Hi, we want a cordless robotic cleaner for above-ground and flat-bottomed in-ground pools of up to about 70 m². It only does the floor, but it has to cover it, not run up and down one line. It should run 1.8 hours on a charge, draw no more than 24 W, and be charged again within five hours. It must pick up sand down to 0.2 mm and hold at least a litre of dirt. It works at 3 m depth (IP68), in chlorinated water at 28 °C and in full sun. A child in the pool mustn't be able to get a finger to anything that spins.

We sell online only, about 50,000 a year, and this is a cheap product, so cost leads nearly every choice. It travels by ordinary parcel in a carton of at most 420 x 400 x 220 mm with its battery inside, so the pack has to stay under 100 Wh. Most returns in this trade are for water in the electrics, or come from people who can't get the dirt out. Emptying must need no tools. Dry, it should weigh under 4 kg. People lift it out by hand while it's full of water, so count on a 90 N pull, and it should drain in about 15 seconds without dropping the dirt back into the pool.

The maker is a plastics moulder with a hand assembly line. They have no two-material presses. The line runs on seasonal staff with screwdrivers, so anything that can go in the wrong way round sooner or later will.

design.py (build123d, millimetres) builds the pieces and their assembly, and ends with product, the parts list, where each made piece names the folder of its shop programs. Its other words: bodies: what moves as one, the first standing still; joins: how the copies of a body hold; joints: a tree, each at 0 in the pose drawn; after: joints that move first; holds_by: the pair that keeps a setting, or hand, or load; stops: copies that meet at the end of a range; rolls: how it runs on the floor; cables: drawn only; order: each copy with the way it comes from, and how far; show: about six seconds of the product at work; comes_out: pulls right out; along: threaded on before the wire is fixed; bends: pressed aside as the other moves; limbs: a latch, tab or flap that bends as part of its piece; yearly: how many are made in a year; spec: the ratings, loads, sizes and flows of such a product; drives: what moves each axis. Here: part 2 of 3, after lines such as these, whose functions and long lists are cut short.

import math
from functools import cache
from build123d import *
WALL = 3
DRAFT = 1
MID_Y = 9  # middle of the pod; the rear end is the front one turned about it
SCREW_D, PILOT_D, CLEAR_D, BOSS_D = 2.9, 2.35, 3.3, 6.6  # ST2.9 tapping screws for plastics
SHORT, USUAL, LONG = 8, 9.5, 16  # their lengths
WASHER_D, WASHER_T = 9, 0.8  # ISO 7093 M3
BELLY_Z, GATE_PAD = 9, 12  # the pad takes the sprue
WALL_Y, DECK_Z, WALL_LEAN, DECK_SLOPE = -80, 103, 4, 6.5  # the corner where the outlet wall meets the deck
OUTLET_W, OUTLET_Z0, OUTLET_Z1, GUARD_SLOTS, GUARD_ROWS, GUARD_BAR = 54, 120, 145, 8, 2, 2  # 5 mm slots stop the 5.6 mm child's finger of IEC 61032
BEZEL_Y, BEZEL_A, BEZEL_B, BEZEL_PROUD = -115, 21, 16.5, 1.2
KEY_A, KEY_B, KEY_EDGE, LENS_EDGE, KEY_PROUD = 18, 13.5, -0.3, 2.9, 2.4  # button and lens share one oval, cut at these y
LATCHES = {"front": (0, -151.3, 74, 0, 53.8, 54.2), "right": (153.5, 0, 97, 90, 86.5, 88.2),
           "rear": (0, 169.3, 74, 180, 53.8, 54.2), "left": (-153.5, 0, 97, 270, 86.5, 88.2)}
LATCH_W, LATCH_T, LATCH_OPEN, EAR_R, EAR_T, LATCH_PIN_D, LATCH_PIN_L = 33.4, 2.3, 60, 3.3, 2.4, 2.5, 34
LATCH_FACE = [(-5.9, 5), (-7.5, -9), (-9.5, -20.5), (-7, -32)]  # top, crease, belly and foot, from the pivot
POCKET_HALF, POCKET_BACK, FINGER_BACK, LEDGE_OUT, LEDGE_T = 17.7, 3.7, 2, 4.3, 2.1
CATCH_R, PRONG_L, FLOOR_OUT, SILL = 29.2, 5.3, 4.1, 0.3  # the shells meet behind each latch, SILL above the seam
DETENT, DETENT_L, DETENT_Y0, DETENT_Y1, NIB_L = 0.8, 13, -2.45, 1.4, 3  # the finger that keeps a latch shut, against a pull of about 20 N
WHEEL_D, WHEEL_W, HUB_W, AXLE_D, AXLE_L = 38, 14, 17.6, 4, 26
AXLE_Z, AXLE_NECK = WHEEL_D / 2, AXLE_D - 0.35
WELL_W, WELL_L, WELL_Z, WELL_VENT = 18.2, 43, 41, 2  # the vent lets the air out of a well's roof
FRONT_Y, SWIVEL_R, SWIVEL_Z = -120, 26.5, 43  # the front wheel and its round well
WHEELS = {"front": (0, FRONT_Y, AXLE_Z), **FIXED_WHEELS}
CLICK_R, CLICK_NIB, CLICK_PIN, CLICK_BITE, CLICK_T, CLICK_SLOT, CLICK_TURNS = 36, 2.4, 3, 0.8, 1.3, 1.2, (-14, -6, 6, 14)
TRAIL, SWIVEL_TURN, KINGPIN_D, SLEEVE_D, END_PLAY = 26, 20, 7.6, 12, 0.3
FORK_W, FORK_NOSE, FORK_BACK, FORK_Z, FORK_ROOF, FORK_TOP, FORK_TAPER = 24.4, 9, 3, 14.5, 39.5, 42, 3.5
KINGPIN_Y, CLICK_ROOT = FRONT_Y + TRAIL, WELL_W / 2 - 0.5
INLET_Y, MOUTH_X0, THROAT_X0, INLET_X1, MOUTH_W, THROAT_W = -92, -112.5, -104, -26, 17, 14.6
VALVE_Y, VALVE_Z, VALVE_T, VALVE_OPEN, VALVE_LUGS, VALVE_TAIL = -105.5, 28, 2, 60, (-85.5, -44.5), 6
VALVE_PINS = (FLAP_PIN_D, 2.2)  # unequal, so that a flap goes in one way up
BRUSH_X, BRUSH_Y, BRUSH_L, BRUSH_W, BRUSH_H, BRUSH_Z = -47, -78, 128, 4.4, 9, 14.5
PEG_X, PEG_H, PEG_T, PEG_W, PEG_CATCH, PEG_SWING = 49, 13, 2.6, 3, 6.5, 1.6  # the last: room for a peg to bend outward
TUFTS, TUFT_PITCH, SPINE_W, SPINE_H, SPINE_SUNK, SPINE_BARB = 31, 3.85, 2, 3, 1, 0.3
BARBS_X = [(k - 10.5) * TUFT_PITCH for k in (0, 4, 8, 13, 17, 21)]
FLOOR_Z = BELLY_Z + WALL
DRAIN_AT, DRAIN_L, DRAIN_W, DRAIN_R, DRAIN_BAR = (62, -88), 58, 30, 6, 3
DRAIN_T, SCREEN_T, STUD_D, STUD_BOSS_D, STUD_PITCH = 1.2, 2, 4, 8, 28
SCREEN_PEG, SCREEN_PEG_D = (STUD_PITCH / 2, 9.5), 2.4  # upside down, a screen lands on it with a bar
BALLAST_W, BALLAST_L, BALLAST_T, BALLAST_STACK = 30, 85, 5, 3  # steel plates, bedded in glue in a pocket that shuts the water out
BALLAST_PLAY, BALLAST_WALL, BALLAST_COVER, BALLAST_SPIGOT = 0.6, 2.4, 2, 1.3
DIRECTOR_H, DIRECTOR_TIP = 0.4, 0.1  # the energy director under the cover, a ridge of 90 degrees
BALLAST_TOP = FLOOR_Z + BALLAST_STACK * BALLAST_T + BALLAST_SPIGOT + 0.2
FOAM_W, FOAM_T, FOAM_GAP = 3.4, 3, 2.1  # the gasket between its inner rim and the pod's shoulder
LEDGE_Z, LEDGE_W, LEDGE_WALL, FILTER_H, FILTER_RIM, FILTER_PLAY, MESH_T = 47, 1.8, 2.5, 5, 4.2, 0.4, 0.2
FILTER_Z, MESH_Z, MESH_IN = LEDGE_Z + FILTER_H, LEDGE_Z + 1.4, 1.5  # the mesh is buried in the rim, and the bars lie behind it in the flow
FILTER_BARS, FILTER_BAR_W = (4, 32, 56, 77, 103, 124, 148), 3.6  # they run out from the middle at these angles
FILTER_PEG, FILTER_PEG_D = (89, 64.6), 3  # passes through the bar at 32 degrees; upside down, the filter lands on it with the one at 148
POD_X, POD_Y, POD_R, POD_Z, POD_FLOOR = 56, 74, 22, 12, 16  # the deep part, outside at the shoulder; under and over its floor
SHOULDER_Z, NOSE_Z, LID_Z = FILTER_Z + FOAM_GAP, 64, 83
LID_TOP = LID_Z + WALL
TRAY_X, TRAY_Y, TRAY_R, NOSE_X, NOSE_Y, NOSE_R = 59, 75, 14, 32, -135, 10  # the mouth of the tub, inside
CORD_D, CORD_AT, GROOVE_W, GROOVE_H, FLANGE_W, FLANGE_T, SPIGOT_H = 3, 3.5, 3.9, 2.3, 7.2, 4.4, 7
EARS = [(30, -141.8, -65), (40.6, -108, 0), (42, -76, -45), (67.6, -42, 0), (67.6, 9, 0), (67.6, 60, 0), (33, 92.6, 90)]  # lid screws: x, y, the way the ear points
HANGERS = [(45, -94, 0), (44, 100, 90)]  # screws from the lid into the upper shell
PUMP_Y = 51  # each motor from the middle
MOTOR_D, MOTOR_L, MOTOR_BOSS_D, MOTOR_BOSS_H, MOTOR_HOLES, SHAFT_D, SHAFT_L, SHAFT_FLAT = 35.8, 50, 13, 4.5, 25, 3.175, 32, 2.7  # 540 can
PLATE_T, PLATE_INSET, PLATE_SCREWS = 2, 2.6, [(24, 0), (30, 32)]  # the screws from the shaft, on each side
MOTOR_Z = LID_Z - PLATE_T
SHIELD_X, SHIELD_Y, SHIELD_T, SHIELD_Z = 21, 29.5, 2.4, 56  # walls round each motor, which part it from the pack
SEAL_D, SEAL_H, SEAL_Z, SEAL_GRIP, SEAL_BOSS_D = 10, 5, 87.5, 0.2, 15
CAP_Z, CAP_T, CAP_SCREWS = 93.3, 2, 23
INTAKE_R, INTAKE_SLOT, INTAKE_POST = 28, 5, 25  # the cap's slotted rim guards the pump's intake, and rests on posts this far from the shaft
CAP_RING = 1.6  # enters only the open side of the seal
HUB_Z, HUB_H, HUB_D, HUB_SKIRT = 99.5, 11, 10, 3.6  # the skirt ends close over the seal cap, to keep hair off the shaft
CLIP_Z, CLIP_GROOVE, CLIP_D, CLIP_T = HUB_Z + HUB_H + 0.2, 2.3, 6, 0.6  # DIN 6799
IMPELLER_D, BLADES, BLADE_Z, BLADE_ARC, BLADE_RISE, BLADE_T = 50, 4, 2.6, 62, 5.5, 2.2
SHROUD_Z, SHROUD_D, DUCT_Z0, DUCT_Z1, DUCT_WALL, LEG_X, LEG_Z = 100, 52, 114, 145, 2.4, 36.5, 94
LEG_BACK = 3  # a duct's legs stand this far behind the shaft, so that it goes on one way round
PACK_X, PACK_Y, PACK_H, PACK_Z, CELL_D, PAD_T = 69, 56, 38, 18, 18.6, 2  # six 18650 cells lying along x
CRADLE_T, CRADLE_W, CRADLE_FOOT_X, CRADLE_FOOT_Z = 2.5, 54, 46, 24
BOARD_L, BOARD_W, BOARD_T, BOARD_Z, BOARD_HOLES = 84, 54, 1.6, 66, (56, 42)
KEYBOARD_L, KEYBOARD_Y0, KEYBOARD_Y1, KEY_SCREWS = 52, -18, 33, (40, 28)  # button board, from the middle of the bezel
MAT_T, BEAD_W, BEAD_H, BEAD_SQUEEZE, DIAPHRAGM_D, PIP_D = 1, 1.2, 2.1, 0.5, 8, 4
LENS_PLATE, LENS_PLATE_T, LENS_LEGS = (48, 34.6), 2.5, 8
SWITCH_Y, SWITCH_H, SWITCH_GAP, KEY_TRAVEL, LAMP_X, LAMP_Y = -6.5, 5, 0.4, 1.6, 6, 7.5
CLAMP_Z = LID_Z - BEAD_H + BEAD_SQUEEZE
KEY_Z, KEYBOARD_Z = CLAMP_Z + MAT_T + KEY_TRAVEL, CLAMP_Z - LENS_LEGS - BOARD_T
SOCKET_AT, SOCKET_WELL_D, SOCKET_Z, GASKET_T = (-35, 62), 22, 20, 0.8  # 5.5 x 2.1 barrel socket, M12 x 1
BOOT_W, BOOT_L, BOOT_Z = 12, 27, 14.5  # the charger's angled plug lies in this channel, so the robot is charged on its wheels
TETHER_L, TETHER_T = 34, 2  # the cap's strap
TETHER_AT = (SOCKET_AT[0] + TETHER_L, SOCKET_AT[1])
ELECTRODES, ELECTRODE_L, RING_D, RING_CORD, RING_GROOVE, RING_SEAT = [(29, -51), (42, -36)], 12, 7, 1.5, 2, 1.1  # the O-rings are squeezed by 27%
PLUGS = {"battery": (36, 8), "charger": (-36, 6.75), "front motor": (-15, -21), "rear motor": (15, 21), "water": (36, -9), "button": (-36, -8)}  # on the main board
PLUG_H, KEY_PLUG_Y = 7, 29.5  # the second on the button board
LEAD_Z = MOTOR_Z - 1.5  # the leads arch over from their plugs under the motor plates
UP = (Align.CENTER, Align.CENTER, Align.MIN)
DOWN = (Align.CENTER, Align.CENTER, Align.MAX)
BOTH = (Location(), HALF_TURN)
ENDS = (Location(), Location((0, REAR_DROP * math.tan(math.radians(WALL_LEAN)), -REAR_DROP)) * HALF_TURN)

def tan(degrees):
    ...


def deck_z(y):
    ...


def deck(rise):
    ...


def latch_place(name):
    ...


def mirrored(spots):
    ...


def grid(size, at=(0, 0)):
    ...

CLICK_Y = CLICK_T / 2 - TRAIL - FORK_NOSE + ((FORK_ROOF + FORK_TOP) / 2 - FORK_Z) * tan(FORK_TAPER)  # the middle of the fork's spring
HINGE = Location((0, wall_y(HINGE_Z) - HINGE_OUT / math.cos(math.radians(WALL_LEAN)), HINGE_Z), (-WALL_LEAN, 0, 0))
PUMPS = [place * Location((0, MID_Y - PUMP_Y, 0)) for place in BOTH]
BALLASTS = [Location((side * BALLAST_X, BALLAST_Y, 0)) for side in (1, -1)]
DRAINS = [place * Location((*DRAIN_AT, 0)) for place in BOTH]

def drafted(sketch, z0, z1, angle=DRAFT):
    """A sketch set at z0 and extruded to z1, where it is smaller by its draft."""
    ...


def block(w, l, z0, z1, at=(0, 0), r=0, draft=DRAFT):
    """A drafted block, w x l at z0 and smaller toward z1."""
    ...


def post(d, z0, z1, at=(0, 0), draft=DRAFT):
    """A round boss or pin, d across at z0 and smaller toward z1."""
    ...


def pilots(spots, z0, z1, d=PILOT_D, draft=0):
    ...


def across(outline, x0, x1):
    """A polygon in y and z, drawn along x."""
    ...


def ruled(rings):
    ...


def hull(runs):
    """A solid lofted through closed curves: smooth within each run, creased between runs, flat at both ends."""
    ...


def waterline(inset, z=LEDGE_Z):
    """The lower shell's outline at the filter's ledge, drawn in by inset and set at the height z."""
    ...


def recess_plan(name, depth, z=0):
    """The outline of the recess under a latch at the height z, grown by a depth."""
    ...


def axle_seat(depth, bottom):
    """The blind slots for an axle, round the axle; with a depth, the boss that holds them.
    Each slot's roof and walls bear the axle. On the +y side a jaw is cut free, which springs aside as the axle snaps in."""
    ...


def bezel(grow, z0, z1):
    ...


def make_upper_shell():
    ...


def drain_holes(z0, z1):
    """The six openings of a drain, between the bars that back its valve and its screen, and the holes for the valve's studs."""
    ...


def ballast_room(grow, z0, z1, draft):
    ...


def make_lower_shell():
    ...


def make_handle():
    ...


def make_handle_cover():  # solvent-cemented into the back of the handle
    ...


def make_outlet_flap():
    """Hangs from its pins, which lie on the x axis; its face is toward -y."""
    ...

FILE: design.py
def detent_slot(z0):
    """Frees the sprung finger in the middle of a latch's hook."""
    half, end, near, far = DETENT_L / 2, DETENT_L / 2 + 1.4, -LEDGE_OUT - 1.6, FINGER_BACK + 1
    with BuildSketch() as plan:
        Polygon((-half, DETENT_Y0), (-half, near), (end, near), (end, far), (-half, far), (-half, DETENT_Y1), (half, DETENT_Y1), (half, DETENT_Y0), align=None)
    return drafted(plan.sketch, z0, DETENT + 0.1 - CATCH_R, 0)


def make_latch():
    """Swings on the x axis; its face is toward -y and its hook reaches under the lower shell's ledge, to the back of the recess."""
    top, crease, belly, foot = LATCH_FACE
    inner = lambda p: (p[0] + LATCH_T, p[1])
    on_catch = lambda y: (y, -math.sqrt((CATCH_R + 0.1) ** 2 - y**2))
    ear_x, nib = LATCH_W / 2 - EAR_T, DETENT + 0.1 - CATCH_R
    with BuildPart() as latch:
        with BuildSketch(Plane.YZ):
            with BuildLine():
                Line(top, crease)
                ThreePointArc(crease, belly, foot)
                Polyline(foot, (FINGER_BACK, foot[1] + 0.4), (FINGER_BACK, -CATCH_R - 0.6), on_catch(-2), on_catch(-5.8))
                ThreePointArc(on_catch(-5.8), inner(belly), inner(crease))
                Polyline(inner(crease), inner(top), top)
            make_face()
        extrude(amount=LATCH_W / 2 + 1, both=True)
        with BuildSketch(Plane.YZ.offset(ear_x)):
            Circle(EAR_R)
            Polygon((-5, 4.2), (-6, -5.2), (-3.8, -5), (0.6, -3.2), (0.6, 3.2), align=None)
        ear = extrude(amount=EAR_T + 1, dir=(1, 0, 0))
        mirror(ear, about=Plane.YZ)
        add(Plane.XZ * block(LATCH_W, 90, 10, -5, draft=0.6), mode=Mode.INTERSECT)
        Cylinder(LATCH_PIN_D / 2 + 0.1, LATCH_W + 2, rotation=(0, 90, 0), mode=Mode.SUBTRACT)
        add(detent_slot(foot[1] - 1), mode=Mode.SUBTRACT)
        add(across([(DETENT_Y0, -CATCH_R - 1), (0.6, -CATCH_R - 1), (0.6, -CATCH_R - 0.5), (-1.6, nib - 0.06), (DETENT_Y0, nib)], DETENT_L / 2 - NIB_L, DETENT_L / 2))
    return latch.part


def make_inlet_flap():
    """Lies shut toward +y from its pins on the x axis."""
    span, near = VALVE_LUGS[1] - VALVE_LUGS[0], INLET_Y - VALVE_Y
    w, l = THROAT_W + 3.6, INLET_X1 - THROAT_X0 + 3
    with BuildPart() as flap:
        with BuildSketch(Plane.XY.offset(-VALVE_T)):
            with Locations((0, near)):
                RectangleRounded(l, w, 7.5)
            with Locations((0, 2)):
                Rectangle(span - 3.8, 7)
            with Locations((0, -VALVE_TAIL / 2)):
                Rectangle(6, VALVE_TAIL)
        extrude(amount=VALVE_T)
        add([Solid.make_cylinder(d / 2, span / 2 + 2, Plane((0, 0, 0), z_dir=(side, 0, 0))) for side, d in zip((-1, 1), VALVE_PINS)])
        add([block(1.4, 17, 0, 1.5, (x, 10.5)) for x in (-15, 0, 15)] + [block(l - 12, 1.4, 0, 1.5, (0, near))])
    return flap.part


def make_drain_valve():
    """A flap under the belly, held along its middle by two studs that also hold the screen. Suction shuts it; the water's weight opens both its wings."""
    stem, neck = STUD_D / 2 - 0.05, WALL + SCREEN_T - 0.3  # the short neck draws it against the belly
    stud = turned((0, 0), (stem, 0), (stem, neck), (stem + 0.65, neck + 0.1), (stem + 0.65, neck + 1.1), (1.2, neck + 3.8), (1, neck + 9), (0, neck + 9))
    with BuildPart() as valve:
        add(block(DRAIN_L, DRAIN_W, 0, -DRAIN_T, r=DRAIN_R, draft=0))
        with GridLocations(STUD_PITCH, 0, 2, 1):
            add(stud)
    return valve.part


def make_drain_mesh():
    with BuildPart() as mesh:
        with BuildSketch():
            RectangleRounded(DRAIN_L - 2, DRAIN_W - 2, DRAIN_R - 1)
            with GridLocations(STUD_PITCH, 0, 2, 1):
                Circle(STUD_D / 2 + 1, mode=Mode.SUBTRACT)
            with Locations(SCREEN_PEG):
                Circle(SCREEN_PEG_D / 2 + 1, mode=Mode.SUBTRACT)
        extrude(amount=-MESH_T)
    return mesh.part


def make_drain_screen():
    """Moulded under its mesh, which keeps the catch in while the robot drains."""
    with BuildPart() as screen:
        add(block(DRAIN_L, DRAIN_W, 0, -SCREEN_T, r=DRAIN_R))
        add([drain_holes(1, -SCREEN_T - 1), make_drain_mesh(), post(SCREEN_PEG_D + 0.6, 1, -SCREEN_T - 1, SCREEN_PEG, 0)], mode=Mode.SUBTRACT)
    return screen.part


# ---------------------------------------------------------------- running gear
def make_wheel():
    r, w, hub, bore = WHEEL_D / 2, WHEEL_W / 2, HUB_W / 2, AXLE_D / 2 + 0.15
    half = [(r, 0), (r - 0.12, w - 0.7), (r - 0.7, w), (r - 2.3, w), (r - 2.5, 1.2), (4.6, 1.2), (4.4, hub), (bore + 0.4, hub), (bore + 0.06, hub - 0.4), (bore, 0)]
    with BuildPart() as wheel:
        with BuildSketch(Plane.XZ):
            Polygon(*half, *[(x, -z) for x, z in half[-2:0:-1]], align=None)
        revolve(axis=Axis.Z)
        add([Rot(0, 0, 60 * k) * block(r - 5.5, 1.5, 0, side * 3.6, (r / 2 + 1.2, 0)) for k in range(6) for side in (1, -1)])
    return wheel.part


def fork_block(width, top, back):
    """The fork's cheeks as one block, whose nose tapers upward."""
    nose = -TRAIL - FORK_NOSE
    with BuildPart() as cheeks:
        add(block(width, 2 * TRAIL, FORK_Z, top, (0, -back - TRAIL), 1.5, 0.8))
        add(across([(nose, FORK_Z), (0, FORK_Z), (0, top), (nose + (top - FORK_Z) * tan(FORK_TAPER), top)], -width, width), mode=Mode.INTERSECT)
    return cheeks.part


def make_steering_fork():
    """Its sleeve turns on the kingpin, about z. Under a knock its top meets the well's roof, which spares the kingpin.
    The front edge of its roof is cut free as a spring, and carries the nib."""
    at_axle, slit = Pos(0, -TRAIL, AXLE_Z), CLICK_Y + CLICK_T / 2
    with BuildSketch() as nib:
        SlotCenterPoint((0, CLICK_Y), (0, -CLICK_R), CLICK_NIB)
    with BuildSketch() as gap:
        Polygon((CLICK_ROOT, slit), (CLICK_ROOT, slit + CLICK_SLOT), (-CLICK_ROOT, slit + CLICK_SLOT), (-CLICK_ROOT, -CLICK_R),
                (-CLICK_NIB, -CLICK_R), (-CLICK_NIB, slit), align=None)
    with BuildPart() as fork:
        add([fork_block(FORK_W, FORK_TOP, FORK_BACK), at_axle * axle_seat(1.8, FORK_Z - AXLE_Z), post(SLEEVE_D, FORK_Z, SWIVEL_Z, draft=0.6)])
        add(block(WELL_W + 0.2, WHEEL_D + 2, FORK_Z - 2, FORK_ROOF, (0, -TRAIL), draft=0.6), mode=Mode.SUBTRACT)
        add([at_axle * axle_seat(0, FORK_Z - AXLE_Z - 1), post(KINGPIN_D + 0.3, SWIVEL_Z, FORK_Z - 1, draft=0.6)], mode=Mode.SUBTRACT)
        add(drafted(nib.sketch, FORK_ROOF, FORK_TOP, 0))
        add(drafted(gap.sketch, FORK_ROOF, FORK_TOP, 0), mode=Mode.SUBTRACT)
    return fork.part


def spine_groove(bottom):
    """The groove in a brush back. Between the tufts, barbs on alternate sides close under the strip's spine"""
    half, foot = SPINE_W / 2 + 0.05, SPINE_SUNK - BRUSH_H
    tip = SPINE_W / 2 - SPINE_BARB
    barb = [(half, -BRUSH_H), (tip, foot - 0.2), (tip, foot - 0.05), (half, foot - 0.05)]
    with BuildPart() as groove:
        add(block(TUFTS * TUFT_PITCH + 0.6, 2 * half, bottom, foot + SPINE_H, draft=0))
        for k, x in enumerate(BARBS_X):
            add(across([((-1) ** k * y, z) for y, z in barb], x - 0.9, x + 0.9), mode=Mode.SUBTRACT)
    return groove.part


def barb_windows():
    """The holes in a brush back's top through which its barbs are moulded."""
    return [block(2, 1.4, SPINE_SUNK - BRUSH_H - 0.05, 1, (x, (-1) ** k * (SPINE_W / 2 - 0.6)), draft=-1.2) for k, x in enumerate(BARBS_X)]


def make_brush_back():
    x0, x1 = PEG_X - PEG_T / 2, PEG_X + PEG_T / 2
    with BuildPart() as back:
        with BuildSketch(Plane.XZ):
            with Locations((0, -BRUSH_H / 2)):
                RectangleRounded(BRUSH_L, BRUSH_H, 1.2)
        extrude(amount=BRUSH_W / 2, both=True)
        with BuildSketch(Plane.XZ):
            Polygon((x0, -1), (x1, -1), (x1, PEG_H - 0.6), (x1 - 0.6, PEG_H), (x0 + 0.5, PEG_H), (x0, PEG_H - 2.5),
                    (x0 - 0.7, PEG_CATCH + 1), (x0 - 0.7, PEG_CATCH + 0.2), (x0, PEG_CATCH + 0.05), align=None)
            mirror(about=Plane.YZ)
        extrude(amount=PEG_W / 2, both=True)
        add([spine_groove(-BRUSH_H - 1), *barb_windows()], mode=Mode.SUBTRACT)
    return back.part


def make_bristle_strip():
    with BuildPart() as strip:
        with Locations((0, 0, SPINE_SUNK - BRUSH_H)):
            Box(TUFTS * TUFT_PITCH, SPINE_W, SPINE_H, align=UP)
            with GridLocations(TUFT_PITCH, 0, TUFTS, 1):
                Cone(TUFT_PITCH / 2 - 0.15, SPINE_W / 2 - 0.15, BRUSH_Z + SPINE_SUNK, align=DOWN)
    return strip.part


def make_ballast():
    with BuildPart() as plate:
        with BuildSketch():
            RectangleRounded(BALLAST_W, BALLAST_L, 3)
        extrude(amount=BALLAST_T)
    return plate.part


def make_ballast_cover():  # welded onto its pocket by ultrasound
    """Drawn standing on its energy director, which melts away in the weld."""
    lean, middle, half = (BALLAST_TOP - FLOOR_Z + 1) * tan(0.7), BALLAST_WALL / 2, DIRECTOR_H + DIRECTOR_TIP / 2
    with BuildPart() as cover:
        add([ballast_room(BALLAST_WALL - lean, 0, BALLAST_COVER, DRAFT), ballast_room(lean - 0.15, 0, -BALLAST_SPIGOT, 5)])
        add(block(BALLAST_W - 2, BALLAST_L - 2, -BALLAST_SPIGOT, 0, r=1, draft=5), mode=Mode.SUBTRACT)
        add(ballast_room(middle + half, 0, -DIRECTOR_H, 45) - ballast_room(middle - half, 0, -DIRECTOR_H, -45))
    return cover.part


# ---------------------------------------------------------------- filter, from the underside of its mesh
def filter_field(inset, z0, z1):
    """The filter's outline drawn in by inset from its outer and inner edge; it is smaller by its draft toward z1."""
    lean, edge = abs(z1 - z0) * tan(DRAFT) * (abs(z1 - z0) > 1), LEDGE_WALL + FILTER_PLAY + inset
    hole = 0.8 + inset
    z_over, draft = z1 + math.copysign(0.5, z1 - z0), -DRAFT * bool(lean)
    z_under = z0 - math.copysign(0.5, z1 - z0)
    with BuildPart() as field:
        add(hull(ruled([waterline(edge, z0), waterline(edge + lean, z1)])))
        notches = [drafted(recess_plan(name, edge, LEDGE_Z), z_under, z_over, draft) for name in LATCHES]
        add(notches + [block(2 * (POD_X + hole), 2 * (POD_Y + hole), z_under, z_over, (0, MID_Y), POD_R + hole, draft)], mode=Mode.SUBTRACT)
    return field.part


def make_filter_mesh():
    with BuildPart() as mesh:
        add(filter_field(MESH_IN, 0, MESH_T))
        add(post(FILTER_PEG_D + 3.6, -1, 1, FILTER_PEG, 0), mode=Mode.SUBTRACT)
    return mesh.part


@cache
def make_filter_frame():
    foot, top = LEDGE_Z - MESH_Z, FILTER_Z - MESH_Z
    with BuildPart() as windows:
        add(filter_field(FILTER_RIM - 0.1, top + 1, MESH_T))
        bars = [Pos(0, MID_Y) * Rot(0, 0, turn) * block(400, FILTER_BAR_W, -1, top + 2) for turn in FILTER_BARS]
        add(bars, mode=Mode.SUBTRACT)
    with BuildPart() as frame:
        add(filter_field(0, foot, top))
        add([windows.part, filter_field(FILTER_RIM - 0.1, foot - 1, 0)], mode=Mode.SUBTRACT)
        add([post(FILTER_PEG_D + 7, 0, z, FILTER_PEG) for z in (foot, top)])  # the eye for the peg
        add([make_filter_mesh(), post(FILTER_PEG_D + 1.2, top + 1, foot - 1, FILTER_PEG)], mode=Mode.SUBTRACT)
    return frame.part


def make_filter_gasket():
    """Stuck under the pod's shoulder, it presses the filter's inner rim down. Drawn at its free thickness."""
    with BuildPart() as gasket:
        with BuildSketch():
            for more, mode in ((0.1 + FOAM_W, Mode.ADD), (0.1, Mode.SUBTRACT)):
                RectangleRounded(2 * (POD_X + more), 2 * (POD_Y + more), POD_R + more, mode=mode)
        extrude(amount=FOAM_T)
    return gasket.part


# ---------------------------------------------------------------- pod
def pod_plan(grow):
    """The mouth of the tub, with the nose that reaches under the front deck."""
    x, front, nose = TRAY_X + grow, MID_Y - TRAY_Y - grow, NOSE_X + grow
    right = [(nose, NOSE_Y - grow), (nose, front), (x, front), (x, MID_Y + TRAY_Y + grow)]
    with BuildSketch() as plan:
        Polygon(*right, *[(-a, b) for a, b in right[::-1]], align=None)
        for (a, b), r in zip(right, (NOSE_R + grow, 11 - grow, TRAY_R + grow, TRAY_R + grow)):
            fillet(plan.vertices().filter_by(lambda v: abs(abs(v.X) - a) + abs(v.Y - b) < 0.01), r)
    return plan.sketch


def ear_places(ears):
    return [place for x, y, turn in ears for place in (Location((x, y), turn), Location((-x, y), 180 - turn))]


def lobes(ears, w=9.6):
    with BuildSketch() as plan:
        for place in ear_places(ears):
            with Locations(place * Pos(-8, 0)):
                RectangleRounded(16 + w, w, 4)
    return plan.sketch


def pod_body(less, z0, z1):
    """The deep part of the tub from z0 down to z1, less a wall."""
    more = (z0 - SHOULDER_Z) * tan(DRAFT) - less
    body = block(2 * (POD_X + more), 2 * (POD_Y + more), z0, z1, (0, MID_Y), POD_R + more)
    return body.fillet(4.5 - less, body.faces().sort_by(Axis.Z)[0].edges())


def pod_space(less):
    """The tub's outside, or with less = WALL the room in it."""
    grow = WALL - less
    return [pod_body(less, SHOULDER_Z + 5, POD_Z + (POD_FLOOR - POD_Z) * less / WALL), drafted(pod_plan(grow), LID_Z, NOSE_Z + less),
            block(2 * (TRAY_X + grow), 2 * (TRAY_Y + grow), LID_Z, SHOULDER_Z + less, (0, MID_Y), TRAY_R + grow)]


@cache
def socket_well(depth):
    """The well for the charge socket and the channel for its plug, grown by a depth."""
    (x, y), z = SOCKET_AT, POD_Z + depth
    return [post(SOCKET_WELL_D + 2 * depth, z, SOCKET_Z + depth, SOCKET_AT),
            block(BOOT_W + 2 * depth, BOOT_L + 2 * depth, z, BOOT_Z + depth, (x, y - BOOT_L / 2), 3 + depth)]


def motor_shield():
    """Three walls round the front motor. They also stiffen the tub's floor and hold the pack."""
    reach, foot = POD_Y - WALL / 2 - SHIELD_Y, POD_FLOOR - 1
    with BuildPart() as walls:
        add(block(2 * SHIELD_X + SHIELD_T, reach + SHIELD_T / 2, foot, SHIELD_Z, (0, MID_Y - SHIELD_Y - reach / 2 + SHIELD_T / 4), draft=0.5))
        add(block(2 * SHIELD_X - SHIELD_T, 2 * reach, foot, SHIELD_Z, (0, MID_Y - SHIELD_Y - SHIELD_T / 2 - reach), draft=-0.5), mode=Mode.SUBTRACT)
        add(pod_space(WALL - 1)[0], mode=Mode.INTERSECT)
    return walls.part

@cache
def make_pod_tub():
    floor, feet = POD_FLOOR, [(side * CRADLE_FOOT_X, MID_Y) for side in (1, -1)]
    tether_tip = POD_Z - TETHER_T + USUAL + 1
    with BuildPart() as tub:
        add(pod_space(0))
        add(drafted(pod_plan(FLANGE_W), LID_Z, LID_Z - FLANGE_T))
        extrude(Pos(0, 0, LID_Z) * lobes(EARS), amount=WALL, dir=(0, 0, -1))
        add([post(BOSS_D + 0.4, LID_Z - 1, LID_Z - 8, at) for at in mirrored(EARS)])
        add([place * block(8, 2.2, LID_Z - 1, LID_Z - 7.5, (-5, 0)) for place in ear_places(EARS)])
        add(pod_space(WALL), mode=Mode.SUBTRACT)
        with BuildSketch(Plane.XY.offset(LID_Z)):
            add(pod_plan(CORD_AT + GROOVE_W / 2))
            add(pod_plan(CORD_AT - GROOVE_W / 2), mode=Mode.SUBTRACT)
        extrude(amount=-GROOVE_H, mode=Mode.SUBTRACT)
        add([post(BOSS_D + 0.3, floor - 1, CRADLE_FOOT_Z, at) for at in feet] + [post(BOSS_D + 0.3, floor - 1, tether_tip + 2.2, TETHER_AT)])
        add([place * motor_shield() for place in BOTH])
        add([block(5, 2, floor - 1, SHOULDER_Z + WALL - 1, at, draft=0.5) for at in grid((2 * (POD_X - WALL - 1.5), 62), (0, MID_Y))])
        add(socket_well(WALL))
        add(socket_well(0), mode=Mode.SUBTRACT)
        with BuildSketch(Plane.XY.offset(SOCKET_Z)):
            with Locations(SOCKET_AT):
                Circle(6.1)
                Rectangle(14, 11.2, mode=Mode.INTERSECT)
        extrude(amount=WALL, mode=Mode.SUBTRACT)
        add(pilots(mirrored(EARS), LID_Z, LID_Z - 9) + pilots(feet, CRADLE_FOOT_Z, floor) + pilots([TETHER_AT], POD_Z, tether_tip), mode=Mode.SUBTRACT)
        add(pilots(ELECTRODES, POD_Z, floor, 4.2) + [Pos(*at, POD_Z) * washer(RING_D, RING_D + 2 * RING_GROOVE, RING_SEAT) for at in ELECTRODES], mode=Mode.SUBTRACT)
    return tub.part


def key(side, grow, z0, z1):
    """The button (side -1) or the lens (side 1) as a drafted body, from the middle of the bezel."""
    with BuildPart() as body:
        for z in (z0, z1):
            more = grow + (deck_z(BEZEL_Y) - z) * tan(DRAFT)
            edge = (LENS_EDGE if side > 0 else KEY_EDGE) - side * more
            start = math.degrees(math.asin(side * edge / (KEY_B + more)))
            with BuildSketch(Plane.XY.offset(z)) as plan:
                with BuildLine():
                    arc = EllipticalCenterArc((0, 0), KEY_A + more, KEY_B + more, start_angle=start + 90 * (1 - side), arc_size=180 - 2 * start)
                    Line(arc @ 1, arc @ 0)
                make_face()
                fillet(plan.vertices(), max(2.4 + more, 0.6))
        loft(ruled=True)
    return Pos(0, BEZEL_Y) * body.part


def key_cap(side, less, z0):
    """A key's body up to its sloping top; with less, the hollow in it."""
    with BuildPart() as cap:
        add(key(side, -less, z0, DECK_Z + 4))
        split(bisect_by=deck(KEY_PROUD - less), keep=Keep.BOTTOM)
        if not less:
            fillet(cap.faces().sort_by(Axis.Z)[-1].edges(), 0.9)
    return cap.part


def key_flange(grow, z0):
    """The flange round the button's curved side, which keeps it in the lid."""
    return bezel(KEY_A - BEZEL_A + 0.8 + grow, z0, KEY_Z + 1).split(Plane.XZ.offset(3 - grow - BEZEL_Y))


def pump_spots(x, back=0):
    return grid((2 * x, 2 * (PUMP_Y - back)), (0, MID_Y))


@cache
def make_pod_lid():
    shafts, keys = [(0, MID_Y + side * PUMP_Y) for side in (1, -1)], grid(KEY_SCREWS, (0, BEZEL_Y))
    caps, heads = [(0, y + side * CAP_SCREWS / 2) for _, y in shafts for side in (1, -1)], pump_spots(MOTOR_HOLES / 2)
    plates = [tuple((pump * Pos(at)).position)[:2] for pump in PUMPS for at in mirrored(PLATE_SCREWS)]
    cap_tip, plate_tip, sunk = CAP_Z + CAP_T - USUAL - 0.6, MOTOR_Z + USUAL + 0.6, MOTOR_Z + MOTOR_BOSS_H + 0.3
    with BuildPart() as lid:
        with BuildSketch(Plane.XY.offset(LID_Z)):
            add([pod_plan(FLANGE_W), lobes(EARS), lobes(HANGERS, 14)])
        extrude(amount=WALL)
        add(drafted(pod_plan(-0.3) - pod_plan(-2.1), LID_Z, LID_Z - SPIGOT_H))  # centres it in the tub, and stiffens its edge between the screws
        add(bezel(0, LID_TOP - 1, DECK_Z + 4).split(deck(BEZEL_PROUD), Keep.BOTTOM))
        fillet(lid.faces().sort_by(Axis.Z)[-1].edges(), 0.8)
        ribs = [block(2 * (TRAY_X + 4), 2.4, LID_TOP - 1, LID_TOP + 18, (0, MID_Y + y), draft=0.7) for y in (-11, 0, 11)]
        ribs += [block(2.2, TRAY_Y - 7.5, LID_TOP - 1, LID_TOP + 10, at) for at in grid((91, TRAY_Y + 14.5), (0, MID_Y))]
        add([*ribs, block(2 * (NOSE_X + 5), 2.2, LID_TOP - 1, LID_TOP + 9, (0, MID_Y - TRAY_Y - 7))])
        add([post(SEAL_BOSS_D, LID_TOP - 1, CAP_Z, at) for at in shafts] + [post(BOSS_D + 0.2, LID_TOP, CAP_Z, at) for at in caps])
        add([post(5, LID_TOP, CAP_Z, (0, y + side * INTAKE_POST)) for _, y in shafts for side in (1, -1)])  # under the rims of the intake guards
        add([post(MOTOR_BOSS_D + 4.6, LID_TOP, sunk + 2.5, at) for at in shafts] + [post(BOSS_D + 4, LID_TOP, sunk + 2.5, at) for at in heads])  # over the motors' bosses and screws
        add([post(BOSS_D + 0.2, LID_TOP, plate_tip + 2.2, at) for at in plates])
        add([post(BOSS_D + 0.2, LID_TOP, LEG_Z, at) for at in pump_spots(LEG_X, LEG_BACK)])
        add([post(BOSS_D, LID_Z, CLAMP_Z, at) for at in keys] + [post(BOSS_D - 0.4, LID_TOP, LID_TOP + 5, at) for at in keys])
        holes = [key(side, 0.2, LID_Z - 1, DECK_Z + 5) for side in (1, -1)] + [key_flange(0.6, LID_Z - 1)] + pilots(mirrored(EARS + HANGERS), LID_Z, LID_TOP, CLEAR_D)
        holes += pilots(plates, LID_Z, plate_tip, PILOT_D + 0.1, 0.9) + pilots(heads, LID_Z, sunk, BOSS_D - 0.2) + pilots(keys, CLAMP_Z, LID_TOP + 3)
        holes += pilots(pump_spots(LEG_X, LEG_BACK), LEG_Z, LID_TOP, PILOT_D + 0.1, 0.9) + pilots(caps, CAP_Z, cap_tip, PILOT_D + 0.1, 0.9)
        add(holes, mode=Mode.SUBTRACT)
        add(pilots(shafts, SEAL_Z, CAP_Z, SEAL_D - SEAL_GRIP) + pilots(shafts, LID_Z, SEAL_Z, SHAFT_D + 1) + pilots(shafts, LID_Z, sunk, MOTOR_BOSS_D + 0.15), mode=Mode.SUBTRACT)
        chamfer(lid.edges().filter_by(GeomType.CIRCLE).filter_by(lambda e: abs(e.radius - (SEAL_D - SEAL_GRIP) / 2) + abs(e.arc_center.Z - CAP_Z) < 0.01), 0.3)
    return lid.part


def make_pod_seal():
    path = (Pos(0, 0, LID_Z - GROOVE_H + CORD_D / 2) * pod_plan(CORD_AT)).face().outer_wire()
    with BuildPart() as seal:
        with BuildSketch(Plane(path @ 0, z_dir=path % 0)):
            Circle(CORD_D / 2)
        sweep(path=path)
    return seal.part


def make_button():
    """A stiff key with water all round it, so depth doesn't press it. Its stem stands on the mat's diaphragm; its rim ends the stroke."""
    with BuildPart() as button:
        add([key_cap(-1, 0, KEY_Z), key_flange(0, KEY_Z)])
        add(key_cap(-1, 1.6, KEY_Z - 1), mode=Mode.SUBTRACT)
        add(post(PIP_D + 0.6, deck_z(BEZEL_Y + SWITCH_Y) + KEY_PROUD - 1, CLAMP_Z + MAT_T, (0, BEZEL_Y + SWITCH_Y)))
    return button.part


def make_button_mat():
    """Lies on the lens's plate. Its bead seals round and between both openings of the bezel, and its pip stands over the switch."""
    a, b = BEZEL_A + 0.6, BEZEL_B + 0.5
    with BuildPart() as mat:
        with BuildSketch(Plane((0, BEZEL_Y, CLAMP_Z))):
            Ellipse(a, b)
        extrude(amount=BEAD_H)
        with BuildSketch(Plane((0, BEZEL_Y, CLAMP_Z + MAT_T))):
            Ellipse(a - BEAD_W, b - BEAD_W)
            with Locations((0, (KEY_EDGE + LENS_EDGE) / 2)):
                Rectangle(2 * a, BEAD_W, mode=Mode.SUBTRACT)
        extrude(amount=BEAD_H, mode=Mode.SUBTRACT)
        add(key(1, 0.05, CLAMP_Z - 1, LID_Z + 1), mode=Mode.SUBTRACT)
        add(post(PIP_D, CLAMP_Z, KEYBOARD_Z + BOARD_T + SWITCH_H + SWITCH_GAP, (0, BEZEL_Y + SWITCH_Y), 3))
    return mat.part


def make_lens():
    """The lens stands on a ribbed plate, which squeezes the mat's bead against the lid and bears the water on all of the mat but its diaphragm."""
    bottom, board, (w, l) = CLAMP_Z - LENS_PLATE_T, KEYBOARD_Z + BOARD_T, LENS_PLATE
    middle, screws, bar = (0, BEZEL_Y), grid(KEY_SCREWS, (0, BEZEL_Y)), (0, BEZEL_Y + (KEY_EDGE + LENS_EDGE) / 2)
    with BuildPart() as lens:
        add([block(w, l, CLAMP_Z, board + 1, middle, 4), key_cap(1, 0, CLAMP_Z - 0.5)])
        add(block(w - 4.4, l - 4.4, board + 1, bottom, middle, 1.8), mode=Mode.SUBTRACT)
        add([block(w - 2, 2.2, bottom, board + 1, bar), *(post(BOSS_D - 0.4, bottom, board, at, 2) for at in screws)])
        add([key_cap(1, 1.8, bottom - 1), post(DIAPHRAGM_D, CLAMP_Z, bottom - 1, (0, BEZEL_Y + SWITCH_Y), -2), *pilots(screws, board, CLAMP_Z, CLEAR_D + 0.25, 1.2)], mode=Mode.SUBTRACT)
    return lens.part


def make_button_board():
    with BuildPart() as board:
        with BuildSketch():
            with Locations((0, (KEYBOARD_Y0 + KEYBOARD_Y1) / 2)):
                RectangleRounded(KEYBOARD_L, KEYBOARD_Y1 - KEYBOARD_Y0, 5)
            with Locations(*grid(KEY_SCREWS)):
                Circle(1.6, mode=Mode.SUBTRACT)
        extrude(amount=BOARD_T)
    return board.part


def make_main_board():
    with BuildPart() as board:
        with BuildSketch():
            RectangleRounded(BOARD_L, BOARD_W, 3)
            with Locations(*grid(BOARD_HOLES)):
                Circle(1.6, mode=Mode.SUBTRACT)
        extrude(amount=BOARD_T)
    return board.part


def cradle_room(more=0.0):
    """The tunnel over the pack, or with a wall the cradle's outside."""
    roof = PACK_Z + PACK_H + PAD_T
    return block(PACK_X + 4.6 + 2 * more, CRADLE_W if more else CRADLE_W + 12, CRADLE_FOOT_Z, roof + more, draft=3)


def make_battery_cradle():
    top, feet = PACK_Z + PACK_H + PAD_T + CRADLE_T, [(side * CRADLE_FOOT_X, 0) for side in (1, -1)]
    board_tip = BOARD_Z + BOARD_T - SHORT - 0.6  # the holes are blind: the roof stays between the screws' points and the cells
    with BuildPart() as cradle:
        add(cradle_room(CRADLE_T))
        add(block(2 * CRADLE_FOOT_X + 10, 22, CRADLE_FOOT_Z, CRADLE_FOOT_Z + CRADLE_T, r=4, draft=0))
        add([post(BOSS_D + 0.4, top, BOARD_Z, at, 2.5) for at in grid(BOARD_HOLES)])
        add(cradle_room(), mode=Mode.SUBTRACT)
        add(pilots(grid(BOARD_HOLES), BOARD_Z, board_tip, PILOT_D + 0.1, 0.9) + pilots(feet, CRADLE_FOOT_Z, CRADLE_FOOT_Z + CRADLE_T, CLEAR_D), mode=Mode.SUBTRACT)
    return cradle.part


def make_battery_pad():
    """Drawn at its free thickness; a third of it is squeezed away."""
    with BuildPart() as pad:
        with BuildSketch():
            RectangleRounded(PACK_X - 9, PACK_Y - 12, 3)
        extrude(amount=1.5 * PAD_T)
    return pad.part


def make_socket_cap():
    """A plug with a pull tab and a strap; its bead, above the channel for the plug, is squeezed by a fifth of its wall."""
    r, ring, bead = SOCKET_WELL_D / 2, 0.7, BOOT_Z - POD_Z + 0.4
    with BuildPart() as cap:
        with BuildSketch(Plane.XZ):
            Polygon((0, -TETHER_T), (r + 2, -TETHER_T), (r + 2, 0), (r - 0.2, 0), (r - 0.2, bead), (r + ring, bead + 0.7), (r + ring, bead + 1.3), (r - 0.3, bead + 2.3),
                    (r - 0.6, bead + 3.6), (r - 3.2, bead + 3.6), (r - 3.4, 0), (0, 0), align=None)
        revolve(axis=Axis.Z)
        with BuildSketch():
            SlotCenterPoint((TETHER_L / 2, 0), (TETHER_L, 0), 5)
            with Locations((0, -r - 3)):
                RectangleRounded(BOOT_W - 3, 12, 3)
            with Locations((TETHER_L, 0)):
                Circle(4.5)
                Circle(CLEAR_D / 2, mode=Mode.SUBTRACT)
        extrude(amount=-TETHER_T)
    return cap.part


# ---------------------------------------------------------------- pumps, each about its own shaft
def make_motor_plate():
    """Spreads its motor's heat over half of the lid, against which it lies in heat paste."""
    near, far = PUMP_Y - TRAY_Y + PLATE_INSET, PUMP_Y - 0.5
    with BuildPart() as plate:
        with BuildSketch():
            with Locations((0, (near + far) / 2)):
                RectangleRounded(2 * (TRAY_X - PLATE_INSET), far - near, TRAY_R - PLATE_INSET)
            Circle(MOTOR_BOSS_D / 2 + 0.15, mode=Mode.SUBTRACT)
            with Locations(*mirrored([(MOTOR_HOLES / 2, 0), *PLATE_SCREWS])):
                Circle(CLEAR_D / 2 + 0.1, mode=Mode.SUBTRACT)
        extrude(amount=PLATE_T)
    return plate.part


def intake_slots():
    """The slots in a seal cap, between bars that tie its middle to its rim."""
    with BuildSketch() as slots:
        Circle(INTAKE_R - GUARD_BAR)
        with GridLocations(0, INTAKE_SLOT + GUARD_BAR, 1, 7):
            Rectangle(2 * INTAKE_R, GUARD_BAR, mode=Mode.SUBTRACT)
        Rectangle(2 * GUARD_BAR, 2 * INTAKE_R, mode=Mode.SUBTRACT)
        Circle(SEAL_BOSS_D / 2, mode=Mode.SUBTRACT)
        SlotCenterToCenter(CAP_SCREWS, 8, rotation=90, mode=Mode.SUBTRACT)
    return slots.sketch


def make_seal_cap():
    """Screwed over the shaft seal; its spigot centres it in the seal's seat. Its slotted rim keeps fingers from the impeller.
    With the cap or the seal upside down, the ring under the spigot lifts the impeller too high for its clip."""
    foot = SEAL_Z + SEAL_H + 0.2 - CAP_Z
    with BuildPart() as cap:
        with BuildSketch():
            Circle(INTAKE_R)
            add(intake_slots(), mode=Mode.SUBTRACT)
            with GridLocations(0, CAP_SCREWS, 1, 2):
                Circle(CLEAR_D / 2 + 0.1, mode=Mode.SUBTRACT)
        extrude(amount=CAP_T)
        add(post(SEAL_D - SEAL_GRIP - 0.2, 0, foot, draft=5))
        add(turned((3.45, foot - CAP_RING), (3.88, foot - CAP_RING), (3.92, foot + 0.1), (3.1, foot + 0.1)))  # between the seal's case and its sprung lip
        Cylinder(SHAFT_D / 2 + 0.5, 3 * CAP_T, mode=Mode.SUBTRACT)
    return cap.part


def shaft_end(less, z0, z1):
    """The motor shaft's section with its flat."""
    with BuildPart() as end:
        with BuildSketch(Plane.XY.offset(z0)):
            Circle(SHAFT_D / 2 - less)
            with Locations((SHAFT_FLAT - SHAFT_D / 2 - less + 1, 0)):
                Rectangle(2, SHAFT_D, mode=Mode.SUBTRACT)
        extrude(amount=z1 - z0)
    return end.part


def blade(r0, r1, under, over):
    """A right-handed blade from r0 to r1, reaching so far under and over its middle surface. Turned clockwise, it lifts the water."""
    sections = []
    for k in range(7):
        z = BLADE_Z + BLADE_RISE * k / 6
        sections.append(Rot(0, 0, BLADE_ARC * k / 6) * Wire.make_polygon([(r0, 0, z - under), (r1, 0, z - under), (r1, 0, z + over), (r0, 0, z + over)]))
    return Solid.make_loft(sections)


def make_impeller():
    with BuildPart() as impeller:
        add(post(HUB_D, 0, HUB_H, draft=0.6))
        fillet(impeller.faces().sort_by(Axis.Z)[-1].edges(), 1.2)
        vane = blade(HUB_D / 2 - 1, IMPELLER_D / 2, BLADE_T / 2, BLADE_T / 2)
        add([Rot(0, 0, 360 * k / BLADES) * vane for k in range(BLADES)])
        add(post(HUB_D, 0, -HUB_SKIRT, draft=2))
        add([shaft_end(0.015, -1, MOTOR_Z + SHAFT_L - HUB_Z), post(SHAFT_D + 2.4, -HUB_SKIRT, 0, draft=15)], mode=Mode.SUBTRACT)  # seat and lead-in
    return impeller.part


def hood_section(y, half, z0, z1, r):
    lean = (z1 - z0) * tan(DRAFT)
    with BuildSketch() as section:
        Polygon((-half, z0), (half, z0), (half - lean, z1), (lean - half, z1), align=None)
        fillet(section.vertices().group_by(Axis.Y)[-1], r)
    return Plane.XZ.offset(-y) * section.sketch


def hood(wall, reach=38):
    """The elbow over the impeller, out toward -y: its inside, or with a wall its outside."""
    root = hood_section(0, SHROUD_D / 2 + wall, DUCT_Z0 - wall, DUCT_Z1 - 1.5 + wall, 21 + wall)
    with BuildPart() as elbow:
        loft([root, hood_section(-reach, SHROUD_D / 2 + 1.4 + wall, DUCT_Z0 - 0.7 - wall, DUCT_Z1 + wall, 4 + wall)], ruled=True)
        revolve(root.split(Plane.YZ), axis=Axis.Z, revolution_arc=180)
    return elbow.part


def duct_legs():
    return [(side * LEG_X, LEG_BACK) for side in (1, -1)]


def duct_mouth():
    """The duct ends just behind the outlet wall."""
    return Plane((0, WALL_Y + WALL + 0.3 - (MID_Y - PUMP_Y), DECK_Z), z_dir=(0, 1, -tan(WALL_LEAN)))


@cache
def make_pump_duct():
    r, floor = SHROUD_D / 2, DUCT_Z0 - DUCT_WALL
    with BuildPart() as duct:
        add(hood(DUCT_WALL))
        split(bisect_by=duct_mouth())
        add(post(SHROUD_D + 2 * DUCT_WALL + 1, floor + 0.5, SHROUD_Z, draft=1.2))
        add(block(2 * LEG_X + 13, 13, floor, DUCT_Z0, (0, LEG_BACK), 6, draft=0))
        add([post(11.6, floor, LEG_Z - 1.5, at) for at in duct_legs()])
        add(hood(0), mode=Mode.SUBTRACT)
        with BuildSketch(Plane.XZ):  # the bore, with its bell mouth
            Polygon((0, SHROUD_Z), (r + 1.2, SHROUD_Z), (r + 0.25, SHROUD_Z + 1.5), (r + 0.06, DUCT_Z0 + 0.2), (0, DUCT_Z0 + 0.2), align=None)
        revolve(axis=Axis.Z, mode=Mode.SUBTRACT)
        add([post(7.6, DUCT_Z0, LEG_Z + 2.5, at) for at in duct_legs()] + pilots(duct_legs(), LEG_Z - 1.5, LEG_Z, BOSS_D + 0.3), mode=Mode.SUBTRACT)
        add(pilots(duct_legs(), LEG_Z, LEG_Z + 2.5, CLEAR_D), mode=Mode.SUBTRACT)
    return duct.part


# ---------------------------------------------------------------- bought parts
def turned(*outline):
    with BuildPart() as part:
        with BuildSketch(Plane.XZ):
            Polygon(*outline, align=None)
        revolve(axis=Axis.Z)
    return part.part


def washer(bore, d, t):
    return turned((bore / 2, 0), (d / 2, 0), (d / 2, t), (bore / 2, t))


def pan_screw(d, length, head, high, point):
    with BuildPart() as screw:
        add(turned((0, -length), (point[0] / 2, -length), (d / 2, point[1] - length), (d / 2, 0), (head / 2, 0), (head / 2, 0.5 * high), (0.32 * head, high), (0, high)))
        with Locations((0, 0, high)):
            Box(d, 0.2 * d, 0.55 * high, align=DOWN, mode=Mode.SUBTRACT)
            Box(0.2 * d, d, 0.55 * high, align=DOWN, mode=Mode.SUBTRACT)
    return screw.part


def make_tapping_screw(length):
    return pan_screw(SCREW_D, length, 5.5, 2.4, (0.6, 2.3))


def make_motor_screw():
    return pan_screw(3, 5, 5.6, 2.4, (2.3, 0.35))


def make_electrode():
    """DIN 921 M4: its large head covers the O-ring."""
    with BuildPart() as screw:
        add(turned((0, -ELECTRODE_L), (1.55, -ELECTRODE_L), (2, 0.5 - ELECTRODE_L), (2, 0), (6, 0), (6, 2), (5.2, 2.8), (0, 2.8)))
        with Locations((0, 0, 2.8)):
            Box(12, 1.2, 1.4, align=DOWN, mode=Mode.SUBTRACT)
    return screw.part


def make_nut(across_flats, d, high):
    with BuildPart() as nut:
        with BuildSketch():
            RegularPolygon(across_flats / 2, 6, major_radius=False)
            Circle(d / 2, mode=Mode.SUBTRACT)
        extrude(amount=high)
    return nut.part


def make_lock_nut():
    with BuildPart() as nut:
        add(make_nut(7, 4, 3.2))
        add(turned((2, 3.2), (3.3, 3.2), (3.3, 4.5), (2.8, 5), (2, 5)))  # collar with the nylon ring
    return nut.part


def make_solder_tag():
    with BuildPart() as tag:
        with BuildSketch():
            Circle(4)
            with Locations((0, 7)):
                RectangleRounded(3.6, 10, 1.5)
            Circle(2.15, mode=Mode.SUBTRACT)
            with Locations((0, 10)):
                Circle(0.8, mode=Mode.SUBTRACT)
        extrude(amount=0.5)
    return tag.part


def make_electrode_ring():
    with BuildPart() as o_ring:
        Torus((RING_D + RING_CORD) / 2, RING_CORD / 2)
    return o_ring.part


def make_pin(d, length):
    c = d / 10
    return turned((0, 0), (d / 2 - c, 0), (d / 2, c), (d / 2, length - c), (d / 2 - c, length), (0, length))


def make_motor():
    with BuildPart() as motor:
        Cylinder(MOTOR_D / 2, MOTOR_L - 7, align=DOWN)
        fillet(motor.faces().sort_by(Axis.Z)[-1].edges(), 0.9)
        Cylinder(MOTOR_D / 2 - 0.5, MOTOR_L, align=DOWN)  # end cap with the brushes
        Cylinder(MOTOR_BOSS_D / 2, MOTOR_BOSS_H, align=UP)  # front bearing
        Cylinder(MOTOR_BOSS_D / 2, MOTOR_L + 3, align=DOWN)  # rear bearing
        Cylinder(SHAFT_D / 2 + 0.02, 2 * MOTOR_BOSS_H + 2, mode=Mode.SUBTRACT)
        with Locations(*[(side * MOTOR_D / 3, 0, -MOTOR_L) for side in (1, -1)]):
            Box(0.4, 3.6, 6, align=DOWN)  # terminals
        with Locations(*mirrored([(MOTOR_HOLES / 2, 0)])):
            Cylinder(1.5, 9, mode=Mode.SUBTRACT)
        with Locations(*[(0, side * MOTOR_D / 2, -12) for side in (1, -1)]):
            Box(12.5, 4, 12, mode=Mode.SUBTRACT)  # cooling windows
    return motor.part


def make_motor_shaft():
    flat = HUB_Z - MOTOR_Z
    with BuildPart() as shaft:
        add(post(SHAFT_D, -MOTOR_BOSS_H - 0.9, flat, draft=0))
        add(shaft_end(0, flat, SHAFT_L))
        add(Pos(0, 0, CLIP_Z - MOTOR_Z) * washer(CLIP_GROOVE, CLIP_D, CLIP_T + 0.05), mode=Mode.SUBTRACT)
    return shaft.part


def make_e_clip():
    with BuildPart() as e_clip:
        with BuildSketch():
            Circle(CLIP_D / 2)
            Circle(CLIP_GROOVE / 2, mode=Mode.SUBTRACT)
            with Locations((CLIP_D / 2, 0)):
                Rectangle(CLIP_D, 0.84 * CLIP_GROOVE, mode=Mode.SUBTRACT)
        extrude(amount=CLIP_T)
    return e_clip.part


def make_shaft_seal():
    """The sprung lip faces up, toward the water; a second lip stands behind it, with grease between the two."""
    r, h, w = SHAFT_D / 2, (SEAL_D - SHAFT_D) / 2, SEAL_H
    case = [(0.93, 0), (1, 0.1), (1, 0.9), (0.93, 1), (0.76, 1), (0.72, 0.95), (0.72, 0.35)]
    lips = [(0.24, 0.35), (0.22, 0.52), (0.34, 0.66), (0.34, 0.76), (0.29, 0.9), (0.24, 0.96), (0.18, 0.96), (0, 0.77), (0.13, 0.45), (0.13, 0.22),
            (0.04, 0.3), (0, 0.24), (0.16, 0)]
    return turned(*[(r + a * h, b * w) for a, b in case], *[(r + a * w, b * w) for a, b in lips])


def make_battery():
    """Six cells in a sleeve, with the protection board across their ends."""
    with BuildPart() as pack:
        with BuildSketch(Plane.YZ.offset(-PACK_X / 2)):
            with Locations((0, PACK_H / 2)):
                with GridLocations((PACK_Y - CELL_D) / 2, PACK_H - CELL_D, 3, 2):
                    Circle(CELL_D / 2)
                Rectangle(PACK_Y - CELL_D, PACK_H - 5)
                Rectangle(PACK_Y - 5, PACK_H - CELL_D)
        extrude(amount=PACK_X - 3)
        with BuildSketch(Plane.YZ.offset(PACK_X / 2 - 3)):
            with Locations((0, PACK_H / 2)):
                RectangleRounded(PACK_Y - 6, PACK_H - 6, 7)
        extrude(amount=3)
    return pack.part


def make_socket_body():
    with BuildPart() as body:
        Cylinder(6, 14, align=DOWN)
        Box(12, 11, 28, mode=Mode.INTERSECT)
        Cylinder(6.9, 2, align=UP)
        with Locations((0, 0, 2)):
            Cylinder(3.15, 10, align=DOWN, mode=Mode.SUBTRACT)
        with Locations((0, 0, -8)):
            Cylinder(1, 9, align=UP)  # centre pin
        with Locations((0, 0, -14), (0, 4, -14)):
            Box(2.2, 0.4, 4.5, align=DOWN)  # solder tags
    return body.part


def under(x, y, z):
    """Where a screw goes that is driven upward."""
    return Location((x, y, z), (180, 0, 0))


def on_x(length):
    """Turns a pin from the z axis onto the x axis, about its middle."""
    return Location((-length / 2, 0, 0), (0, 90, 0))


VALVE = Location((sum(VALVE_LUGS) / 2, VALVE_Y, VALVE_Z))
BRUSH = Location((BRUSH_X, BRUSH_Y, BRUSH_Z + BRUSH_H))
SOCKET = under(*SOCKET_AT, SOCKET_Z - GASKET_T)

if __name__ == "__main__":
    short, usual, long = make_tapping_screw(SHORT), make_tapping_screw(USUAL), make_tapping_screw(LONG)
    wheel, axle, latch, latch_pin = make_wheel(), make_pin(AXLE_D, AXLE_L), make_latch(), make_pin(LATCH_PIN_D, LATCH_PIN_L)
    outlet_flap, inlet_flap, drain_valve, ballast = make_outlet_flap(), make_inlet_flap(), make_drain_valve(), make_ballast()
    drain_screen, drain_mesh, ballast_cover = make_drain_screen(), make_drain_mesh(), make_ballast_cover()
    brush_back, bristles, big_washer, pad = make_brush_back(), make_bristle_strip(), washer(3.2, WASHER_D, WASHER_T), make_battery_pad()
    motor, shaft, motor_plate, motor_screw = make_motor(), make_motor_shaft(), make_motor_plate(), make_motor_screw()
    shaft_seal, seal_cap, impeller, e_clip = make_shaft_seal(), make_seal_cap(), make_impeller(), make_e_clip()
    electrode, electrode_ring, tag, nut = make_electrode(), make_electrode_ring(), make_solder_tag(), make_lock_nut()
    assembly = Compound(children=[
        Location() * make_lower_shell(),  # Lower shell-1
        *[place * Location((0, 0, FLOOR_Z + k * BALLAST_T)) * ballast for k in range(BALLAST_STACK) for place in BALLASTS],  # Ballast
        *[place * Location((0, 0, BALLAST_TOP + DIRECTOR_H)) * ballast_cover for place in BALLASTS],  # Ballast cover
        *[place * VALVE * inlet_flap for place in BOTH],  # Inlet flap
        *[place * Location((0, 0, BELLY_Z)) * drain_valve for place in DRAINS],  # Drain valve
        *[place * Location((0, 0, FLOOR_Z + SCREEN_T)) * drain_screen for place in DRAINS],  # Drain screen
        *[place * Location((0, 0, FLOOR_Z + SCREEN_T)) * drain_mesh for place in DRAINS],  # Drain mesh
        *[place * BRUSH * brush_back for place in BOTH],  # Brush back
        *[place * BRUSH * bristles for place in BOTH],  # Bristle strip
        *[Location(at, (0, 90, 0)) * wheel for at in WHEELS.values()],  # Wheel
        *[Location(at) * on_x(AXLE_L) * axle for at in WHEELS.values()],  # Axle
        Location((0, KINGPIN_Y, 0)) * make_steering_fork(),  # Steering fork-1
        under(0, KINGPIN_Y, FORK_Z - END_PLAY) * big_washer,  # Fork washer-1
        under(0, KINGPIN_Y, FORK_Z - END_PLAY - WASHER_T) * usual,  # Fork screw-1
        Location((0, 0, MESH_Z)) * make_filter_frame(),  # Filter frame-1
        Location((0, 0, MESH_Z)) * make_filter_mesh(),  # Filter mesh-1
        Location((0, MID_Y, SHOULDER_Z - FOAM_T)) * make_filter_gasket(),  # Filter gasket-1
        Location() * make_upper_shell(),  # Upper shell-1
        Location() * make_handle(),  # Handle-1
        Location() * make_handle_cover(),  # Handle cover-1
        *[end * HINGE * outlet_flap for end in ENDS],  # Outlet flap
        *[latch_place(name) * latch for name in LATCHES],  # Latch
        *[latch_place(name) * on_x(LATCH_PIN_L) * latch_pin for name in LATCHES],  # Latch pin
        Location() * make_pod_tub(),  # Pod tub-1
        Location() * make_pod_seal(),  # Pod seal-1
        Location() * make_pod_lid(),  # Pod lid-1
        *[Location((x, y, LID_TOP)) * usual for x, y in mirrored(EARS)],  # Lid screw
        *[under(x, y, LID_Z) * usual for x, y in mirrored(HANGERS)],  # Hanger screw
        *[pump * Location((0, 0, MOTOR_Z)) * motor for pump in PUMPS],  # Pump motor
        *[pump * Location((0, 0, MOTOR_Z)) * shaft for pump in PUMPS],  # Motor shaft
        *[pump * Location((0, 0, MOTOR_Z)) * motor_plate for pump in PUMPS],  # Motor plate
        *[pump * Location((side * MOTOR_HOLES / 2, 0, MOTOR_Z + PLATE_T)) * motor_screw for pump in PUMPS for side in (1, -1)],  # Motor screw, thread lock
        *[pump * under(x, y, MOTOR_Z) * usual for pump in PUMPS for x, y in mirrored(PLATE_SCREWS)],  # Plate screw
        *[pump * Location((0, 0, SEAL_Z)) * shaft_seal for pump in PUMPS],  # Shaft seal
        *[pump * Location((0, 0, CAP_Z)) * seal_cap for pump in PUMPS],  # Seal cap
        *[pump * Location((0, side * CAP_SCREWS / 2, CAP_Z + CAP_T)) * usual for pump in PUMPS for side in (1, -1)],  # Seal cap screw
        *[pump * Location((0, 0, HUB_Z)) * impeller for pump in PUMPS],  # Impeller
        *[pump * Location((0, 0, CLIP_Z)) * e_clip for pump in PUMPS],  # Impeller clip
        *[pump * make_pump_duct() for pump in PUMPS],  # Pump duct
        *[pump * Location((x, y, LEG_Z + 2.5)) * usual for pump in PUMPS for x, y in duct_legs()],  # Duct screw
        Location() * make_button(),  # Button-1
        Location() * make_button_mat(),  # Button mat-1
        Location() * make_lens(),  # Lens-1
        Location((0, BEZEL_Y, KEYBOARD_Z)) * make_button_board(),  # Button board-1
        *[under(x, y, KEYBOARD_Z) * long for x, y in grid(KEY_SCREWS, (0, BEZEL_Y))],  # Lens screw
        *[Location((0, MID_Y, z)) * pad for z in (POD_FLOOR, PACK_Z + PACK_H - PAD_T / 2)],  # Battery pad
        Location((0, MID_Y, PACK_Z)) * make_battery(),  # Battery-1
        Location((0, MID_Y, 0)) * make_battery_cradle(),  # Battery cradle-1
        *[Location((side * CRADLE_FOOT_X, MID_Y, CRADLE_FOOT_Z + CRADLE_T)) * usual for side in (1, -1)],  # Cradle screw
        Location((0, MID_Y, BOARD_Z)) * make_main_board(),  # Main board-1
        *[Location((x, y, BOARD_Z + BOARD_T)) * short for x, y in grid(BOARD_HOLES, (0, MID_Y))],  # Board screw
        SOCKET * make_socket_body(),  # Charge socket-1
        Location((*SOCKET_AT, SOCKET_Z - 1)) * washer(12, 15, 1),  # Socket gasket-1
        Location((*SOCKET_AT, SOCKET_Z + WALL)) * make_nut(14, 12, 4.3),  # Socket nut-1
        Location((*SOCKET_AT, POD_Z)) * make_socket_cap(),  # Socket cap-1
        under(*TETHER_AT, POD_Z - TETHER_T + 0.3) * usual,  # Tether screw-1
        *[under(x, y, POD_Z) * electrode for x, y in ELECTRODES],  # Water electrode
        *[Location((x, y, POD_Z + RING_SEAT / 2)) * electrode_ring for x, y in ELECTRODES],  # Electrode O-ring
        *[Location((x, y, POD_FLOOR)) * tag for x, y in ELECTRODES],  # Solder tag
        *[Location((x, y, POD_FLOOR + 0.5)) * nut for x, y in ELECTRODES],  # Electrode nut
    ])

GREY, BLACK, ORANGE, PALE, STEEL = "#4a4c4f plastic", "#2c2d30 plastic", "#ff8a2e plastic", "#d8dadc plastic", "stainless steel 316"
X, Z, FROM_BELOW = [1, 0, 0], [0, 0, 1], [0, 0, -1]
LIFT, FILTER_LIFT, DETENT_GIVE, STAY_GIVE, CLICK_GIVE = 150, 50, 4.8, 4.2, 6
POD_PLACES = ("front", "rear")


def copies(name, count):
    return [f"{name}-{k + 1}" for k in range(count)]


def made(name, material, finish):
    return {name: {"folder": name.lower().replace(" ", "_"), "material": material, "finish": finish}}


def stainless(size):
    return {"bought": size, "material": STEEL, "finish": "stainless steel"}


def point(place, *at):
    return [round(v, 2) for v in (place * Pos(*at)).position]


def way(place, *direction):
    return [round(v, 4) + 0.0 for v in (place * Pos(*direction)).position - place.position]


def span(place, a, b):
    return [[end(pair) for pair in zip(point(place, *a), point(place, *b))] for end in (min, max)]


def hinge(name, on, place, axis=X, **more):
    return {"name": name, "type": "hinge", "on": on, "moves": name, "at": point(place, 0, 0, 0), "axis": way(place, *axis), **more}


def put(names, direction=Z, travel=30, **more):
    return {"put": [names] if isinstance(names, str) else names, "from": direction, "travel": travel, **more}


def first(*names):
    return {"put": list(names)}


def lead(d, colour, *route, place=Location()):
    """A wire in the pod, through points with their directions."""
    return {"d": d, "finish": f"{colour} plastic", "through": [["cover", point(place, *at), way(place, *heading)] for at, heading in route]}


def plug(name, dx=0.0, dy=0.0):
    x, y = PLUGS[name]
    return (x + dx, MID_Y + y + dy, BOARD_Z + BOARD_T + PLUG_H), (0, 0, 1)


def motor_leads(place):
    y, z, x = MID_Y - PUMP_Y + 1, MOTOR_Z - MOTOR_L - 4, MOTOR_D / 3
    over = lambda dx: [plug("front motor", dx), ((-15.5 + dx, -17.6, LEAD_Z), (0, -1, 0)), ((-15.5 + dx, -23.5, 73), (0, 0, -1))]
    return [lead(1.5, "red", *over(-1.25), ((-17, -24, 38), (0, 0, -1)), ((-x, y, z), (0.4, -1, 0)), place=place),
            lead(1.5, "black", *over(1.25), ((-14, -24, 36), (0, 0, -1)), ((-3, -29, 25), (1, -0.2, 0)), ((x, y, z), (0.4, -1, 0.1)), place=place)]
